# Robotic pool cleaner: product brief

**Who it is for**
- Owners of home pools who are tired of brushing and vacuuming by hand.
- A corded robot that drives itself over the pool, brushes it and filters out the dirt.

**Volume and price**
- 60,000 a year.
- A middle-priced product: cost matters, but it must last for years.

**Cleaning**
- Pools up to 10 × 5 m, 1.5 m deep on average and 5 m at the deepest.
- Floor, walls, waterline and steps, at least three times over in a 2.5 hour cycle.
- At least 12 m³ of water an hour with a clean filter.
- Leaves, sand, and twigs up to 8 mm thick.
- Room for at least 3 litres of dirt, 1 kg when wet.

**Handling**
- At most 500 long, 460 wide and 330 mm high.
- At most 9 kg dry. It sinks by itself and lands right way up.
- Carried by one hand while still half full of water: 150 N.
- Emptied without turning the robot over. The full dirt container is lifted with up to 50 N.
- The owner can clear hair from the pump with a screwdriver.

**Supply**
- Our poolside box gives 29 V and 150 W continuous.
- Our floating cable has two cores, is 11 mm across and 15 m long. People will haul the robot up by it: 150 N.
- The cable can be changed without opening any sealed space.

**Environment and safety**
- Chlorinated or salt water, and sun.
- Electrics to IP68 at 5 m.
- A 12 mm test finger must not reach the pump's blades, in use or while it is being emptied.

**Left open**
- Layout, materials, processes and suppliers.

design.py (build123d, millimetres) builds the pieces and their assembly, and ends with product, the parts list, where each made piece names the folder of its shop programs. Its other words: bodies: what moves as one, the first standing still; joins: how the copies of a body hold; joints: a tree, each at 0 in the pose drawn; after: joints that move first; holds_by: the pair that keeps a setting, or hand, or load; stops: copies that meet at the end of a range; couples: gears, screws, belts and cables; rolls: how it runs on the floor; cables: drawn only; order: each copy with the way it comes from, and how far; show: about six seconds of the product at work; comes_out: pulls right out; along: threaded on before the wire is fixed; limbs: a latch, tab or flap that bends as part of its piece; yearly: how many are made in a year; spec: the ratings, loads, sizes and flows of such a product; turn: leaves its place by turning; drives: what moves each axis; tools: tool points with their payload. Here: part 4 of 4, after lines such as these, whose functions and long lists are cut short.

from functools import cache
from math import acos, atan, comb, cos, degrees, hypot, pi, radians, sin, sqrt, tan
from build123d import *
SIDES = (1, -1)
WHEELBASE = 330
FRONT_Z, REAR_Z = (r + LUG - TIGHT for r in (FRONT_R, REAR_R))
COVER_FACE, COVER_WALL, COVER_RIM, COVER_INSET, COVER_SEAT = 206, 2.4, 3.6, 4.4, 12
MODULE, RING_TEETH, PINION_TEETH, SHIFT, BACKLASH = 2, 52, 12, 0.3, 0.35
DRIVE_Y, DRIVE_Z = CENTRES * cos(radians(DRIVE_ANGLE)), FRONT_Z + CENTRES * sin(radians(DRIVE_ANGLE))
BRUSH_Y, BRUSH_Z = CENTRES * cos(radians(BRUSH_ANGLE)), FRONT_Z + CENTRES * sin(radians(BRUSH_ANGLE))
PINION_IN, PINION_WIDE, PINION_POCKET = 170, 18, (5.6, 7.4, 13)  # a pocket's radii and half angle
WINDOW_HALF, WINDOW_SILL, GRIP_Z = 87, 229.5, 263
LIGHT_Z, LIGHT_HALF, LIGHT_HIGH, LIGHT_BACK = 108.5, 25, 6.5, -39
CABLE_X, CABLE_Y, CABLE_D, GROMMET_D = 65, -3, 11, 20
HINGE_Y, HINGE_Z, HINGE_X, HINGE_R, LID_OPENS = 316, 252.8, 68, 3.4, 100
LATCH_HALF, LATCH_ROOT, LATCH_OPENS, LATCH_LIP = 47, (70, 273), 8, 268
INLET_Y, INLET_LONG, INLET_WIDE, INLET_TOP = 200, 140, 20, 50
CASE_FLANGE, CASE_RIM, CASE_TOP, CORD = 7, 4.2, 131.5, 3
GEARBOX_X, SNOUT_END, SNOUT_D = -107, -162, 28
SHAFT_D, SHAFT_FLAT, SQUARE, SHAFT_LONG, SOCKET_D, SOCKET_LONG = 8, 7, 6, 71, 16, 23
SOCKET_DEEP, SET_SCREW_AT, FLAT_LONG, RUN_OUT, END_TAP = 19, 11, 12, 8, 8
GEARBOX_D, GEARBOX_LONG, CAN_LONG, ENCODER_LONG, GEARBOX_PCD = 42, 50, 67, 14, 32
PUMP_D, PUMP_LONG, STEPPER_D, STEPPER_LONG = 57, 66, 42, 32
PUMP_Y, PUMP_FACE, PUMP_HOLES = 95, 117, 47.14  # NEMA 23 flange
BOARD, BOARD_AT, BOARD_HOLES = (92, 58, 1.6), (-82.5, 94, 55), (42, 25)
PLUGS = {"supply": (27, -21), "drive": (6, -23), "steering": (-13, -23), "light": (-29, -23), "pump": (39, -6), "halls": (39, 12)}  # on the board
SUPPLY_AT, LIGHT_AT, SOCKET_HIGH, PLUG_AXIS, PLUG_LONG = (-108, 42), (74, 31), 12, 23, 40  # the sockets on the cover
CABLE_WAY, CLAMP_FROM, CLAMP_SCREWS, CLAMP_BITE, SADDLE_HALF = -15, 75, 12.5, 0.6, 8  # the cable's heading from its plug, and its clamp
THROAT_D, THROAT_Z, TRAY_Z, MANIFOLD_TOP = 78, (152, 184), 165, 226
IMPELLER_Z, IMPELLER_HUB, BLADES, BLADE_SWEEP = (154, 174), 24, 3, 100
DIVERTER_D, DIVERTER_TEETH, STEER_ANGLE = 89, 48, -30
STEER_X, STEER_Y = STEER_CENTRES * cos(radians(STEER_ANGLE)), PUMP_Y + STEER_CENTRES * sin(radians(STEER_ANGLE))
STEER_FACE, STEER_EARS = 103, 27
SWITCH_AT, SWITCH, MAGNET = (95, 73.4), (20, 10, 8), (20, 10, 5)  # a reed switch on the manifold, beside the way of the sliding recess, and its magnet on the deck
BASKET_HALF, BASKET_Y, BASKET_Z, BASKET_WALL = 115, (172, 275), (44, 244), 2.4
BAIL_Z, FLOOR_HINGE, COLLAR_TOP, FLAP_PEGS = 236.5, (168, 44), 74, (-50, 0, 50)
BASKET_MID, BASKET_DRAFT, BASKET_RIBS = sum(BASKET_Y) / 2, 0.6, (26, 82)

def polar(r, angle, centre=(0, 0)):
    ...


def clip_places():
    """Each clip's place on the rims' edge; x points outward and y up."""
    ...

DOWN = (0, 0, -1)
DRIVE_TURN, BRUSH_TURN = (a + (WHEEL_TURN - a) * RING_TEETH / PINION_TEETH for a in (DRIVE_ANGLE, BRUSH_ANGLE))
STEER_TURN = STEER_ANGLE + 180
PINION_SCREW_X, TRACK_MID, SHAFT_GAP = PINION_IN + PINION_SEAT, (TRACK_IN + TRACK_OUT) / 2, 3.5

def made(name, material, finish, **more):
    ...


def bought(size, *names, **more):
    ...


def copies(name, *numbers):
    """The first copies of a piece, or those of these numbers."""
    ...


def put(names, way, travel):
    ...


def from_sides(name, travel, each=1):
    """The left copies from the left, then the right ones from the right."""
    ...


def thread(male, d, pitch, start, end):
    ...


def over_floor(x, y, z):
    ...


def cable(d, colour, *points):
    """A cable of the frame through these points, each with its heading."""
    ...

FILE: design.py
def plug(name, aside=0, z=BOARD_AT[2] + BOARD[2] + 1):
    """Where a lead comes down onto its socket on the control board."""
    return (BOARD_AT[0] + PLUGS[name][0] + aside, BOARD_AT[1] + PLUGS[name][1], z), DOWN


BLACK, BLUE, GREY, WHITE = "#1c242e plastic", "#5b8098 plastic", "#505152 rubber", "#e8e6df plastic"
UP, BELOW, LEFT, RIGHT, BEHIND, AHEAD = [0, 0, 1], [0, 0, -1], [1, 0, 0], [-1, 0, 0], [0, 1, 0], [0, -1, 0]
GEAR_MOTOR = "planetary gear motor 42 mm, 24 V, 110 rpm, 2 N m, encoder"
PUMP_MOTOR = "brushless motor 57 mm, 24 V, 3000 rpm, 0.25 N m, 80 W, Hall sensors"
STEPPER = "geared stepper motor 42 mm, 24 V, 0.3 A, 1:30, 0.3 N m"
BIG_SOCKET, SMALL_SOCKET = "IP68 keyed panel socket M20, 2 poles, 10 A, with sealing ring and leads", "IP68 keyed panel socket M12, 4 poles, 2 A, with sealing ring and leads"
PUMP_END = IMPELLER_Z[1] - 2.5 - PUMP_FACE
PANELS = [(f"{kind} panel-{n}", f"{kind} mesh-{n}", way) for kind, ways in (("Narrow", (LEFT, RIGHT)), ("Wide", (AHEAD, BEHIND))) for n, way in zip((1, 2), ways)]

product = {
    "name": "Robotic pool cleaner",
    "yearly": 60000,
    "pieces": {
        **made("Chassis", "ABS", BLACK), **made("Upper shell", "ASA", BLACK), **made("Left band", "ASA", BLUE), **made("Right band", "ASA", BLUE),
        **made("Top trim", "ASA", BLUE), **made("Handle grip", "ASA", BLACK), **made("Lid", "ASA", BLUE), **made("Rear grille", "ASA", BLACK),
        **made("Lid latch", "acetal (POM)", "#22252a plastic"), **made("Impeller cover", "ASA", "#26292e plastic"), **made("Light bar", "PC", "#d6e8fa plastic"),
        **made("Track", "TPE", GREY), **made("Track cover", "ASA", "#303336 plastic"), **made("Front brush skin", "TPE", GREY), **made("Rear brush skin", "TPE", GREY),  # tracks of 85 Shore A; skins of 55, so that the fins lie over under water
        **made("Front wheel", "acetal (POM)", BLACK), **made("Rear wheel", "acetal (POM)", BLACK), **made("Pinion", "acetal (POM)", WHITE), **made("Brush pinion", "acetal (POM)", WHITE), **made("Wheel disc", "acetal (POM)", BLACK),
        **made("Front bushing", "HDPE", WHITE), **made("Rear bushing", "HDPE", WHITE), **made("Brush bushing", "HDPE", WHITE),  # it takes up no water, so the play stays
        **made("Rear adaptor", "acetal (POM)", BLACK), **made("Idle plug", "acetal (POM)", BLACK), **made("Drive plug", "acetal (POM)", BLACK),
        **made("Brush holder", "acetal (POM)", BLACK), **made("Snout holder", "acetal (POM)", BLACK), **made("Brush tube", "PVC", "grey plastic"),
        **made("Motor case", "PP-GF30", "#3a3d40 plastic"), **made("Case cover", "PP-GF30", "#3a3d40 plastic"), **made("Case clip", "PP-GF30", "#3a3d40 plastic"), **made("Cable clamp", "PP-GF30", "#3a3d40 plastic"),
        **made("Motor bracket", "PA6-GF30", BLACK), **made("Pump flange", "aluminium A380", "aluminium"), **made("Control board", "FR4", "green"),
        **made("Output shaft", "stainless steel 316", "stainless steel", threads=[thread(False, 3, 0.5, [0, 0, SHAFT_LONG], [0, 0, SHAFT_LONG - END_TAP]), thread(False, 4, 0.7, [SOCKET_D / 2, 0, SET_SCREW_AT], [SHAFT_D / 2, 0, SET_SCREW_AT])]),
        **made("Impeller", "PP-GF30", BLACK), **made("Pump throat", "ABS", BLACK), **made("Diverter", "ABS", BLACK), **made("Manifold", "ABS", BLACK),
        **made("Side nozzle", "ABS", BLACK), **made("Rear duct", "ABS", BLACK), **made("Basket well", "ABS", BLACK),
        **made("Basket frame", "PP", "#8d9296 plastic"), **made("Basket handle", "PP", BLUE), **made("Basket floor", "PP", "#8d9296 plastic"),
        **made("Wide panel", "PP", WHITE), **made("Narrow panel", "PP", WHITE), **made("Wide mesh", "fabric", "white fabric"), **made("Narrow mesh", "fabric", "white fabric"),
        **made("Inlet flap", "TPE", GREY), **made("Drain flap", "TPE", GREY), **made("Suction skirt", "TPE", GREY), **made("Cable grommet", "TPE", "black rubber"), **made("Diverter cap", "TPE", GREY),
        **made("Basket spring", "stainless steel 304", "stainless steel"), **made("Float", "foam", "#d9d9d2 plastic"), **made("Trim weight", "stainless steel 316", "stainless steel"),
        **bought(GEAR_MOTOR, "Drive gearbox", material="steel and zinc", finish="steel", grams=350, threads=[thread(False, 4, 0.7, [*polar(GEARBOX_PCD / 2, a), 0], [*polar(GEARBOX_PCD / 2, a), -8]) for a in range(45, 360, 90)]),
        **bought(GEAR_MOTOR, "Drive motor", material="zinc steel", finish="grey zinc steel", grams=352),
        **bought(GEAR_MOTOR, "Drive motor shaft", material="steel C45", finish="steel", grams=11.8),
        **bought(PUMP_MOTOR, "Pump motor", material="steel and aluminium", finish="black paint", grams=850),

        **bought(PUMP_MOTOR, "Pump shaft", material="stainless steel 316", finish="stainless steel", grams=25, threads=[thread(False, 3, 0.5, [0, 0, PUMP_END], [0, 0, PUMP_END - END_TAP])]),
        **bought(STEPPER, "Steering motor", material="zinc steel", finish="zinc steel", grams=170),
        **bought(STEPPER, "Steering motor shaft", material="steel C45", finish="steel", grams=10),
        **bought("BEARING 608", "Bearing outer ring", "Bearing inner ring"),
        **bought("rotary shaft seal 8 x 22 x 7, twin lip, nbr, stainless spring, packed with grease", "Drive seal", "Cover seal", material="rubber", finish="black rubber", grams=5.1),
        **bought("O-ring 220 x 3, EPDM, 50 Shore A", "Case O-ring", material="rubber EPDM", finish="black rubber", grams=6),
        **bought(BIG_SOCKET, "Supply socket", material="pa6", finish="black plastic", grams=11, threads=[thread(True, 20, 1.5, [0, 0, 0], [0, 0, -9]), thread(True, 20, 1.5, [0, 0, SOCKET_HIGH], [0, 0, 4])]),
        **bought("IP68 keyed angle plug M20, 2 poles, 10 A, moulded on the floating cable", "Supply plug", material="pa6", finish="black plastic", grams=20, threads=[thread(False, 20, 1.5, [0, 0, 4.6], [0, 0, SOCKET_HIGH])]),
        **bought(BIG_SOCKET, "Supply locknut", material="pa6", finish="black plastic", grams=2, threads=[thread(False, 20, 1.5, [0, 0, 0], [0, 0, -6])]),
        **bought(SMALL_SOCKET, "Light socket", material="pa6", finish="black plastic", grams=4, threads=[thread(True, 12, 1.5, [0, 0, 0], [0, 0, -9]), thread(True, 12, 1, [0, 0, SOCKET_HIGH], [0, 0, 4])]),
        **bought("IP68 keyed plug M12, 4 poles, moulded on the leads of light and cover switch", "Light plug", material="pa6", finish="black plastic", grams=5, threads=[thread(False, 12, 1, [0, 0, 4.6], [0, 0, SOCKET_HIGH])]),
        **bought(SMALL_SOCKET, "Light locknut", material="pa6", finish="black plastic", grams=1, threads=[thread(False, 12, 1.5, [0, 0, 0], [0, 0, -5])]),
        **bought("potted LED strip 50 mm, 12 V, 0.5 W, IP68, with lead", "LED strip", material="PC", finish="white plastic", grams=4),
        **bought("potted reed switch 20 x 10 x 8, IP68, with lead, and its potted magnet 20 x 10 x 5, closes within 20 mm, both in ABS cases", "Cover switch", "Cover magnet", material="ABS", finish="black plastic", grams=4),
        **bought("pin 3 x 12 for plastics, knurled over half its length", "Lid pin", "Floor pin", material="stainless steel 316", finish="stainless steel", grams=0.7),
        **bought("grooved pin 3 x 12, round head, A4, ISO 8746", "Handle pin", material="stainless steel 316", finish="stainless steel", grams=0.84),
        **bought("TAPPING 3.5x9.5", "Shell screw", "Trim screw", "Grip screw", "Latch screw", "Grille screw", "Duct screw", "Skirt screw", "Steering screw", "Bracket screw", "Flange screw", material="stainless steel 316"),
        **bought("TAPPING 3.9x13", "Case screw", "Corner screw", "Manifold screw", "Well screw", "Brush screw", "Throat screw", "Holder screw", "Front wheel screw", "Rear wheel screw", material="stainless steel 316"),
        **bought("TAPPING 3.9x16", "Weight screw", "Cover screw", "Pump screw", "Clamp screw", material="stainless steel 316"),
        **bought("TAPPING 2.9x9.5", "Board screw", "Band screw", material="stainless steel 316"),
        **bought("ISO7045 M3x8", "Shaft screw", material="stainless steel 316"), **bought("ISO7045 M4x8", "Gearbox screw"), **bought("ISO4026 M4x5", "Set screw"),  # all three with a locking patch
    },
    "bodies": {
        "frame": ["Chassis-1"],
        "drive pinion": ["Drive motor shaft-1", "Output shaft-1", "Set screw-1", "Bearing inner ring-1", "Pinion-1", "Shaft screw-1"],
        "right wheel": ["Front wheel-2"],
        "left wheel": ["Front wheel-1"],
        "front brush": ["Brush tube-1", "Front brush skin-1", "Idle plug-1", "Drive plug-1", "Brush pinion-1", "Brush screw-1"],
        "rear axle": ["Brush tube-2", "Rear brush skin-1", *copies("Rear adaptor", 2), *copies("Rear wheel", 2), *copies("Rear wheel screw", 2)],
        "impeller": ["Pump shaft-1", "Impeller-1", "Shaft screw-2"],
        "steering pinion": ["Steering motor shaft-1", "Output shaft-2", "Set screw-2", "Pinion-2", "Shaft screw-3"],
        "diverter": ["Diverter-1", "Diverter cap-1"],
        "lid": ["Lid-1", "Lid latch-1", "Rear grille-1", "Rear duct-1", *copies("Latch screw", 2), *copies("Grille screw", 2), *copies("Duct screw", 4)],
        "basket": ["Basket frame-1", *(name for panel in PANELS for name in panel[:2])],
        "basket handle": ["Basket handle-1", *copies("Handle pin", 2)],
        "basket floor": ["Basket floor-1", "Inlet flap-1", *copies("Floor pin", 2)],
    },
    "joins": [
        *([name, "Upper shell-1", "snap"] for name in ("Left band-1", "Right band-1")),
        *([name, "Chassis-1", "snap"] for name in (*copies("Track cover", 2), *copies("Rear bushing", 2), "Drain flap-1")),
        *([clip, "Case cover-1", "snap"] for clip in copies("Case clip", len(clip_places()))), ["Diverter cap-1", "Diverter-1", "snap"],
        *([panel, "Basket frame-1", "snap"] for panel, _, _ in PANELS), *([panel, mesh, "overmould"] for panel, mesh, _ in PANELS),
        ["Cable grommet-1", "Impeller cover-1", "snap"], ["Light bar-1", "Upper shell-1", "glue"], ["LED strip-1", "Light bar-1", "glue"],
        ["Cover switch-1", "Manifold-1", "glue"], ["Cover magnet-1", "Impeller cover-1", "glue"],
        ["Bearing inner ring-1", "Output shaft-1", "press"],  # pressed onto the ground journal on the bench, to a stop, with the shaft's socket on the anvil
        ["Bearing outer ring-1", "Motor case-1", "press"], ["Drive seal-1", "Motor case-1", "press"],
        *([name, "Case cover-1", "press"] for name in copies("Cover seal", 2)), *([name, "Basket well-1", "press"] for name in copies("Float", 2)),
        *([pin, piece, "press"] for name, piece in (("Lid pin", "Upper shell-1"), ("Handle pin", "Basket handle-1"), ("Floor pin", "Basket floor-1")) for pin in copies(name, 2)),
        ["Front brush skin-1", "Brush tube-1", "press"], ["Rear brush skin-1", "Brush tube-2", "press"], ["Inlet flap-1", "Basket floor-1", "snap"],
    ],
    "joints": [
        {"name": "drive", "type": "hinge", "on": "frame", "moves": "drive pinion", "at": over_floor(-PINION_IN, DRIVE_Y, DRIVE_Z), "axis": LEFT},
        {"name": "right wheel", "type": "hinge", "on": "frame", "moves": "right wheel", "at": over_floor(-TRACK_MID, 0, FRONT_Z), "axis": LEFT},
        {"name": "front brush", "type": "hinge", "on": "frame", "moves": "front brush", "at": over_floor(0, BRUSH_Y, BRUSH_Z), "axis": LEFT},
        {"name": "rear axle", "type": "hinge", "on": "frame", "moves": "rear axle", "at": over_floor(0, WHEELBASE, REAR_Z), "axis": LEFT},
        {"name": "left wheel", "type": "hinge", "on": "frame", "moves": "left wheel", "at": over_floor(TRACK_MID, 0, FRONT_Z), "axis": LEFT},
        {"name": "impeller", "type": "hinge", "on": "frame", "moves": "impeller", "at": over_floor(0, PUMP_Y, IMPELLER_Z[0]), "axis": UP},
        {"name": "steering", "type": "hinge", "on": "frame", "moves": "steering pinion", "at": over_floor(STEER_X, STEER_Y, TRAY_Z), "axis": UP, "range": [-90 * DIVERTER_TEETH / PINION_TEETH, 90 * DIVERTER_TEETH / PINION_TEETH]},
        {"name": "diverter", "type": "hinge", "on": "frame", "moves": "diverter", "at": over_floor(0, PUMP_Y, TRAY_Z), "axis": UP},
        {"name": "lid", "type": "hinge", "on": "frame", "moves": "lid", "at": over_floor(0, HINGE_Y, HINGE_Z), "axis": RIGHT, "range": [0, LID_OPENS], "after": {"lid latch": LATCH_OPENS}, "holds_by": ["Lid latch-1", "Impeller cover-1"]},
        # Two springs, which stay in the chassis, press the basket against the shut lid's duct; a hand lifts it out
        {"name": "basket", "type": "slide", "on": "frame", "moves": "basket", "at": over_floor(0, BASKET_MID, BASKET_Z[0]), "axis": UP, "range": [0, 260], "comes_out": True, "holds_by": "hand", "after": {"lid latch": LATCH_OPENS, "lid": LID_OPENS}},
        {"name": "basket handle", "type": "hinge", "on": "basket", "moves": "basket handle", "at": over_floor(0, BASKET_MID, BAIL_Z), "axis": LEFT, "range": [0, 90], "after": {"lid latch": LATCH_OPENS, "lid": LID_OPENS}, "holds_by": "hand"},
        {"name": "basket floor", "type": "hinge", "on": "basket", "moves": "basket floor", "at": over_floor(0, *FLOOR_HINGE), "axis": RIGHT, "range": [0, 90], "after": {"lid latch": LATCH_OPENS, "lid": LID_OPENS, "basket": 260, "floor latch": 8}, "holds_by": ["Basket floor-1", "Basket frame-1"]},
    ],
    "limbs": [
        {"name": "lid latch", "of": "Lid latch-1", "box": [[-50, 45, 245], [50, LATCH_ROOT[0], 290]], "at": over_floor(0, *LATCH_ROOT), "axis": RIGHT, "range": [0, LATCH_OPENS]},
        {"name": "floor latch", "of": "Basket floor-1", "box": [[-9, BASKET_Y[1] - 1.3, BASKET_Z[0] + 1], [9, BASKET_Y[1] + 3, 70]], "at": over_floor(0, BASKET_Y[1] + 1.2, BASKET_Z[0] + 1), "axis": RIGHT, "range": [0, 8]},
        {"name": "inlet flap", "of": "Inlet flap-1", "box": [[-80, -20, -1], [80, INLET_WIDE / 2 + 6.5, 3]], "at": over_floor(0, INLET_Y + INLET_WIDE / 2 + 6.5, COLLAR_TOP + 0.45), "axis": RIGHT, "range": [0, 70]},
    ],
    "stops": [
        {"joint": "lid", "at": 0, "between": ["Rear duct-1", "Manifold-1"]},
        {"joint": "lid", "at": LID_OPENS, "between": ["Rear duct-1", "Basket well-1"]},
        *({"joint": "basket handle", "at": a, "between": ["Basket handle-1", "Basket frame-1"]} for a in (0, 90)),
        *({"joint": "basket floor", "at": a, "between": ["Basket floor-1", "Basket frame-1"]} for a in (0, 90)),
    ],
    "couples": [
        {"follows": "right wheel", "drive": "drive", "ratio": PINION_TEETH / RING_TEETH, "between": ["Front wheel-2", "Pinion-1"]},
        {"follows": "front brush", "drive": "right wheel", "ratio": RING_TEETH / PINION_TEETH, "between": ["Brush pinion-1", "Front wheel-2"]},
        {"follows": "rear axle", "drive": "right wheel", "between": ["Rear wheel-2", "Front wheel-2"], "belt": "Track-2"},
        {"follows": "left wheel", "drive": "rear axle", "between": ["Front wheel-1", "Rear wheel-1"], "belt": "Track-1"},
        {"follows": "diverter", "drive": "steering", "ratio": -PINION_TEETH / DIVERTER_TEETH, "between": ["Diverter-1", "Pinion-2"]},
    ],
    "drives": [
        {"joint": "drive", "by": ["Drive gearbox-1", "Drive motor shaft-1"], "rated": 2, "peak": 3, "speed": 660},
        {"joint": "impeller", "by": ["Pump motor-1", "Pump shaft-1"], "rated": 0.25, "peak": 0.4, "speed": 18000},
        {"joint": "steering", "by": ["Steering motor-1", "Steering motor shaft-1"], "rated": 0.3, "peak": 0.3, "speed": 90},
    ],
    "rolls": {"along": AHEAD, "wheels": [["right wheel", "Front wheel-2"], ["left wheel", "Front wheel-1"], *(["rear axle", name] for name in copies("Rear wheel", 2))], "driven_by": "right wheel"},  # the wheels run on the tracks, and the tracks on the floor
    "tools": [{"on": "Basket floor-1", "at": over_floor(0, BASKET_MID, BASKET_Z[0]), "payload_kg": 1}],  # wet leaves and sand
    # Rails: 29 V, 5.2 A from the poolside box, which cuts out on overload, by the blue floating cable, its plug and two cores to the board. There is no main switch on the robot.
    # The board has a 6.3 A fuse behind that cut-out, and a transistor that blocks swapped poles. Two switching regulators make 12 V (1 A) for gate drives and light,
    # and 3.3 V (0.2 A) for controller, gyroscope, encoder and Hall sensors; the motors are pulsed to 24 V.
    # Pump motor: six 60 V, 12 A transistors; 4 A in use, held under 6.5 A (0.4 N m) by a shunt that the controller reads; three-core lead. Its Hall sensors: five-core lead.
    # Drive motor: one bridge, limited to 2.1 A (3 N m), with its encoder in one six-core lead. Steering motor: two bridges, 0.3 A, a pair of cores for each coil.
    # The controller holds the three motors to 5.5 A in all, by slowing the pump.
    # Cover switch: in the line that enables the pump's gate driver. Light: one transistor, 40 mA. Both share a four-core lead to the small socket. All leads from the cover are over 200 long, so they are plugged in while it lies beside the case.
    "cables": [
        cable(CABLE_D, "#0b84cf rubber", *(((*polar(d, CABLE_WAY, SUPPLY_AT), CASE_TOP + PLUG_AXIS), (*polar(1, CABLE_WAY), 0)) for d in (PLUG_LONG, CLAMP_FROM + 30)),
              ((45, 1.5, 175), (0.68, -0.16, 0.71)), ((CABLE_X, CABLE_Y, WINDOW_SILL - 6), UP), ((CABLE_X, CABLE_Y, WINDOW_SILL + 3), UP),
              ((72, 21, 275), (0.32, 0.58, 0.75)), ((109, 47, 298), (0.83, 0.55, 0)), ((165, 88, 263), (0.58, 0.52, -0.62)), ((215, 162, 182), (0.27, 0.62, -0.74)),
              ((232, 290, 64), (0, 0.85, -0.52)), ((216, 396, 22), (-0.4, 0.88, -0.26)), ((130, 462, 6), (-0.95, 0.3, 0))),
        *(cable(2.8, colour, ((SUPPLY_AT[0] + 2 * s, SUPPLY_AT[1], CASE_TOP - 9), DOWN), ((SUPPLY_AT[0] + 2 * s, 55, 109), BEHIND), ((SUPPLY_AT[0] + 2 * s, 102, 117), BEHIND), ((-87, 122 - 2 * s, 117), LEFT), ((-66 - 2 * s, 102, 117), AHEAD),
                ((-60 - 2 * s, 73, 96), DOWN), plug("supply", -2 * s, 72), plug("supply", -2 * s)) for s, colour in zip(SIDES, ("red rubber", "black rubber"))),
        *(cable(d, colour, ((-PUMP_D / 2 - 3, PUMP_Y + aside, PUMP_FACE - 29), RIGHT), ((-78, PUMP_Y + 1.5 * aside, 104), RIGHT), ((-108, PUMP_Y + 2 * aside, 109), RIGHT), ((-125, PUMP_Y + 2 * aside, 92.5), DOWN),
                ((-108, PUMP_Y + 2 * aside, 76), LEFT), ((-60, plug(name)[0][1], 78), LEFT), plug(name)) for name, d, colour, aside in (("pump", 3.4, "black rubber", -4), ("halls", 2.6, "grey rubber", 4))),
        cable(3.2, "black rubber", ((GEARBOX_X + 135.5, DRIVE_Y, DRIVE_Z + 8.5), LEFT), ((46, 32, 96), (0, -0.55, 0.83)), ((28, 24, 104), RIGHT), ((-40, 27, 104), RIGHT), ((-66, 46, 104), (-0.5, 0.85, 0)), plug("drive", z=84), plug("drive")),
        *(cable(2, "grey rubber", ((STEER_X + STEPPER_D / 2 + 4, STEER_Y, STEER_FACE - STEPPER_LONG + 7 + 1.1 * s), LEFT), ((92, 48, 90 + 1.3 * s), (0, -0.85, 0.5)), ((66, 20, 104 + 1.1 * s), RIGHT), ((-40, 20, 108 + 1.1 * s), RIGHT),
                ((-86, 50, 106 + 1.1 * s), (-0.5, 0.85, 0)), plug("steering", -2 * s, 84), plug("steering", -2 * s)) for s in SIDES),
        cable(2.4, "black rubber", ((*LIGHT_AT, CASE_TOP - 9), DOWN), ((62, 30, 111), RIGHT), ((-20, 30, 113), RIGHT), ((-84, 30, 106), RIGHT), ((-114, 52, 104), BEHIND), plug("light", z=84), plug("light")),
        cable(4, "black rubber", ((-20, LIGHT_BACK + 5, LIGHT_Z), BEHIND), ((-32, -14, 130), (-0.5, 0.1, 0.85)), ((-52, -10, 180), UP), ((-16, 6, 210), LEFT), ((44, 30, 204), LEFT), ((LIGHT_AT[0] - 1.3, LIGHT_AT[1], CASE_TOP + PLUG_LONG), DOWN)),
        cable(2.4, "black rubber", ((SWITCH_AT[0], SWITCH_AT[1] - SWITCH[1] / 2, MANIFOLD_TOP + 3), AHEAD), ((92, 50, 212), DOWN), ((LIGHT_AT[0] + 2.1, LIGHT_AT[1], CASE_TOP + PLUG_LONG), DOWN)),
    ],
    "order": [
        {"group": "output", "steps": [{"put": ["Output shaft-1"]}, put(["Bearing outer ring-1", "Bearing inner ring-1"], RIGHT, 40)]},
        {"group": "drive", "steps": [{"put": ["Motor bracket-1"]}, put(["Drive gearbox-1", "Drive motor-1", "Drive motor shaft-1"], LEFT, 45), put(copies("Gearbox screw", 4), RIGHT, 30)]},
        {"group": "steering", "steps": [{"put": ["Steering motor-1", "Steering motor shaft-1"]}, put("Output shaft-2", UP, 25), put("Set screw-2", [*polar(1, STEER_TURN), 0], 25)]},
        {"group": "pump deck", "steps": [
            {"put": ["Case cover-1"]}, put("Pump flange-1", BELOW, 30), put(copies("Flange screw", 2), BELOW, 35), put(copies("Cover seal", 2), UP, 20), put(["Supply socket-1", "Light socket-1"], UP, 30), put(["Supply locknut-1", "Light locknut-1"], BELOW, 30),
            put(["Pump motor-1", "Pump shaft-1"], BELOW, 75), put(copies("Pump screw", 4), BELOW, 80), put("@steering", BELOW, 80), put(copies("Steering screw", 2), BELOW, 60)]},
        {"group": "motor unit", "steps": [
            {"put": ["Motor case-1"]}, put("@output", RIGHT, 60), put("Drive seal-1", RIGHT, 35),
            put("Control board-1", UP, 80), put(copies("Board screw", 4), UP, 90), {"put": ["@drive"], "path": [[25, 0, 0], [0, 0, 85]]}, put(copies("Bracket screw", 2), UP, 90), put("Set screw-1", [0, *polar(1, DRIVE_TURN)], 85),
            put("Case O-ring-1", UP, 10), put("@pump deck", UP, 85), put(copies("Corner screw", 4), UP, 30), *(put(f"Case clip-{n}", list(place.x_dir), 20) for n, place in enumerate(clip_places(), 1))]},
        {"group": "left holder", "steps": [{"put": ["Brush holder-1"]}, put("Brush bushing-1", RIGHT, 25)]},
        {"group": "right holder", "steps": [{"put": ["Brush holder-2"]}, put("Brush bushing-2", LEFT, 25)]},
        {"group": "front brush", "steps": [
            {"put": ["Brush tube-1"]}, put("Front brush skin-1", LEFT, 275), put("Idle plug-1", LEFT, 20), put("Drive plug-1", RIGHT, 20), put("@left holder", LEFT, 30), put("@right holder", RIGHT, 50)]},
        {"group": "rear axle", "steps": [{"put": ["Brush tube-2"]}, put("Rear brush skin-1", LEFT, 275), *from_sides("Rear adaptor", 20), *from_sides("Rear bushing", 55)]},
        *({"group": panel, "steps": [{"put": [mesh]}, put(panel, way, 10)]} for panel, mesh, way in PANELS),  # each is moulded over its mesh
        {"group": "basket floor", "steps": [{"put": ["Basket floor-1"]}, put("Inlet flap-1", UP, 10)]},
        {"group": "basket", "steps": [
            {"put": ["Basket frame-1"]}, *({"put": ["@" + panel], "path": [[-8 * v for v in way], [0, 0, -190]]} for panel, _, way in PANELS), put("Basket handle-1", UP, 20), *from_sides("Handle pin", 25),
            put("@basket floor", BELOW, 40), *from_sides("Floor pin", 30)]},
        {"group": "impeller cover", "steps": [{"put": ["Impeller cover-1"]}, put("Cover magnet-1", UP, 20)]},
        {"group": "trim", "steps": [{"put": ["Top trim-1"]}, put("Handle grip-1", BELOW, 70), put(copies("Grip screw", 2), BELOW, 60)]},
        {"group": "lid", "steps": [
            {"put": ["Lid-1"]}, put("Lid latch-1", BELOW, 55), put(copies("Latch screw", 2), BELOW, 55), put("Rear grille-1", BELOW, 60), put(copies("Grille screw", 2), BELOW, 55),
            put("Rear duct-1", BELOW, 60), put(copies("Duct screw", 4), BELOW, 60)]},
        {"group": "shell", "steps": [
            {"put": ["Upper shell-1"]}, put("Light bar-1", BEHIND, 20), put("LED strip-1", BEHIND, 20), put("@trim", UP, 60), put(copies("Trim screw", 4), BELOW, 170)]},
        {"put": ["Chassis-1"]},
        put("Drain flap-1", BELOW, 90), put("Suction skirt-1", BELOW, 20), put(copies("Skirt screw", 6), BELOW, 30), put(copies("Basket spring", 2), UP, 180),
        put("Trim weight-1", UP, 170), put(copies("Weight screw", 2), UP, 180),
        {"put": ["@motor unit"], "path": [[32, 0, 0], [0, 0, 180]]}, put(copies("Case screw", 4), BELOW, 30),
        put("Snout holder-1", RIGHT, 45), put("Pinion-1", RIGHT, 30), put("Shaft screw-1", RIGHT, 25),
        put("@front brush", BELOW, 80), put(copies("Holder screw", 4), BELOW, 85), put("Brush pinion-1", RIGHT, 30), put("Brush screw-1", RIGHT, 25),
        put("Basket well-1", UP, 100), put(copies("Well screw", 2), UP, 180), put(copies("Float", 2), UP, 115),
        put("Pump throat-1", UP, 120), put(copies("Throat screw", 3), UP, 130), put("Impeller-1", UP, 110), put("Shaft screw-2", UP, 100), put("Pinion-2", UP, 100), put("Shaft screw-3", UP, 95),
        put("Diverter-1", UP, 100), put(copies("Side nozzle", 2), UP, 100), put("Manifold-1", UP, 100), put(copies("Manifold screw", 4), UP, 110), put("Diverter cap-1", UP, 40), put("Cover switch-1", UP, 40),
        put("@shell", UP, 200), *from_sides("Shell screw", 40, 2), put("Left band-1", LEFT, 200), put("Right band-1", RIGHT, 200), put(copies("Band screw", 2), BELOW, 20),
        put("Light plug-1", UP, 165), {"put": ["Supply plug-1"], "path": [[0, 0, 50], [70, -12, 0], [0, 0, 120]]}, *({"put": names, "path": [[0, 0, 60], [0, 8, 0], [0, 0, 90]]} for names in (["Cable clamp-1"], copies("Clamp screw", 2))),
        {"put": ["@impeller cover"], "path": [[0, 100, 0], [0, 0, 75]]}, put(copies("Cover screw", 2), UP, 60), {"put": ["Cable grommet-1"], "path": [[0, 0, 22], [0, -50, 0]]},
        put("@basket", UP, 260), {**put("@lid", UP, 65), "turn": {"at": over_floor(0, HINGE_Y, HINGE_Z), "axis": RIGHT, "angle": 35}}, *from_sides("Lid pin", 25),
        *from_sides("Front bushing", 30), *from_sides("Front wheel", 35), *from_sides("Wheel disc", 20), *from_sides("Front wheel screw", 25),
        put("@rear axle", BEHIND, 70), *from_sides("Rear wheel", 35), *from_sides("Rear wheel screw", 25),
        *from_sides("Track", 40), *from_sides("Track cover", 55),  # the tracks are stretched over the wheels' flanges
    ],
    "show": [
        {"light": True, "seconds": 0.3},
        {"move": {"drive": 1300, "impeller": 3600, "steering": 180}, "seconds": 2, "steady": True},
        {"move": {"drive": 0, "impeller": 7200, "steering": 360}, "seconds": 2, "steady": True},
        {"move": {"lid latch": LATCH_OPENS}, "seconds": 0.3},
        {"move": {"lid": LID_OPENS}, "seconds": 1},
        {"move": {"basket handle": 90}, "seconds": 0.4},
        {"move": {"basket": 260}, "seconds": 1},
    ],
    "spec": {"size": [2 * COVER_FACE, 440, None], "grams": 8100, "volts": 29, "watts": 150, "ip": 68, "loads": [
        {"on": "Handle grip-1", "newtons": 150, "way": UP},  # lifted out half full of water
        {"on": "Cable clamp-1", "newtons": 150, "way": [*polar(1, CABLE_WAY), 0]},  # hauled up by its cable
        {"on": "Rear duct-1", "newtons": 56, "way": UP},  # the basket's springs on the shut lid
        {"on": "Basket handle-1", "newtons": 50, "way": UP}]},  # a full basket
}
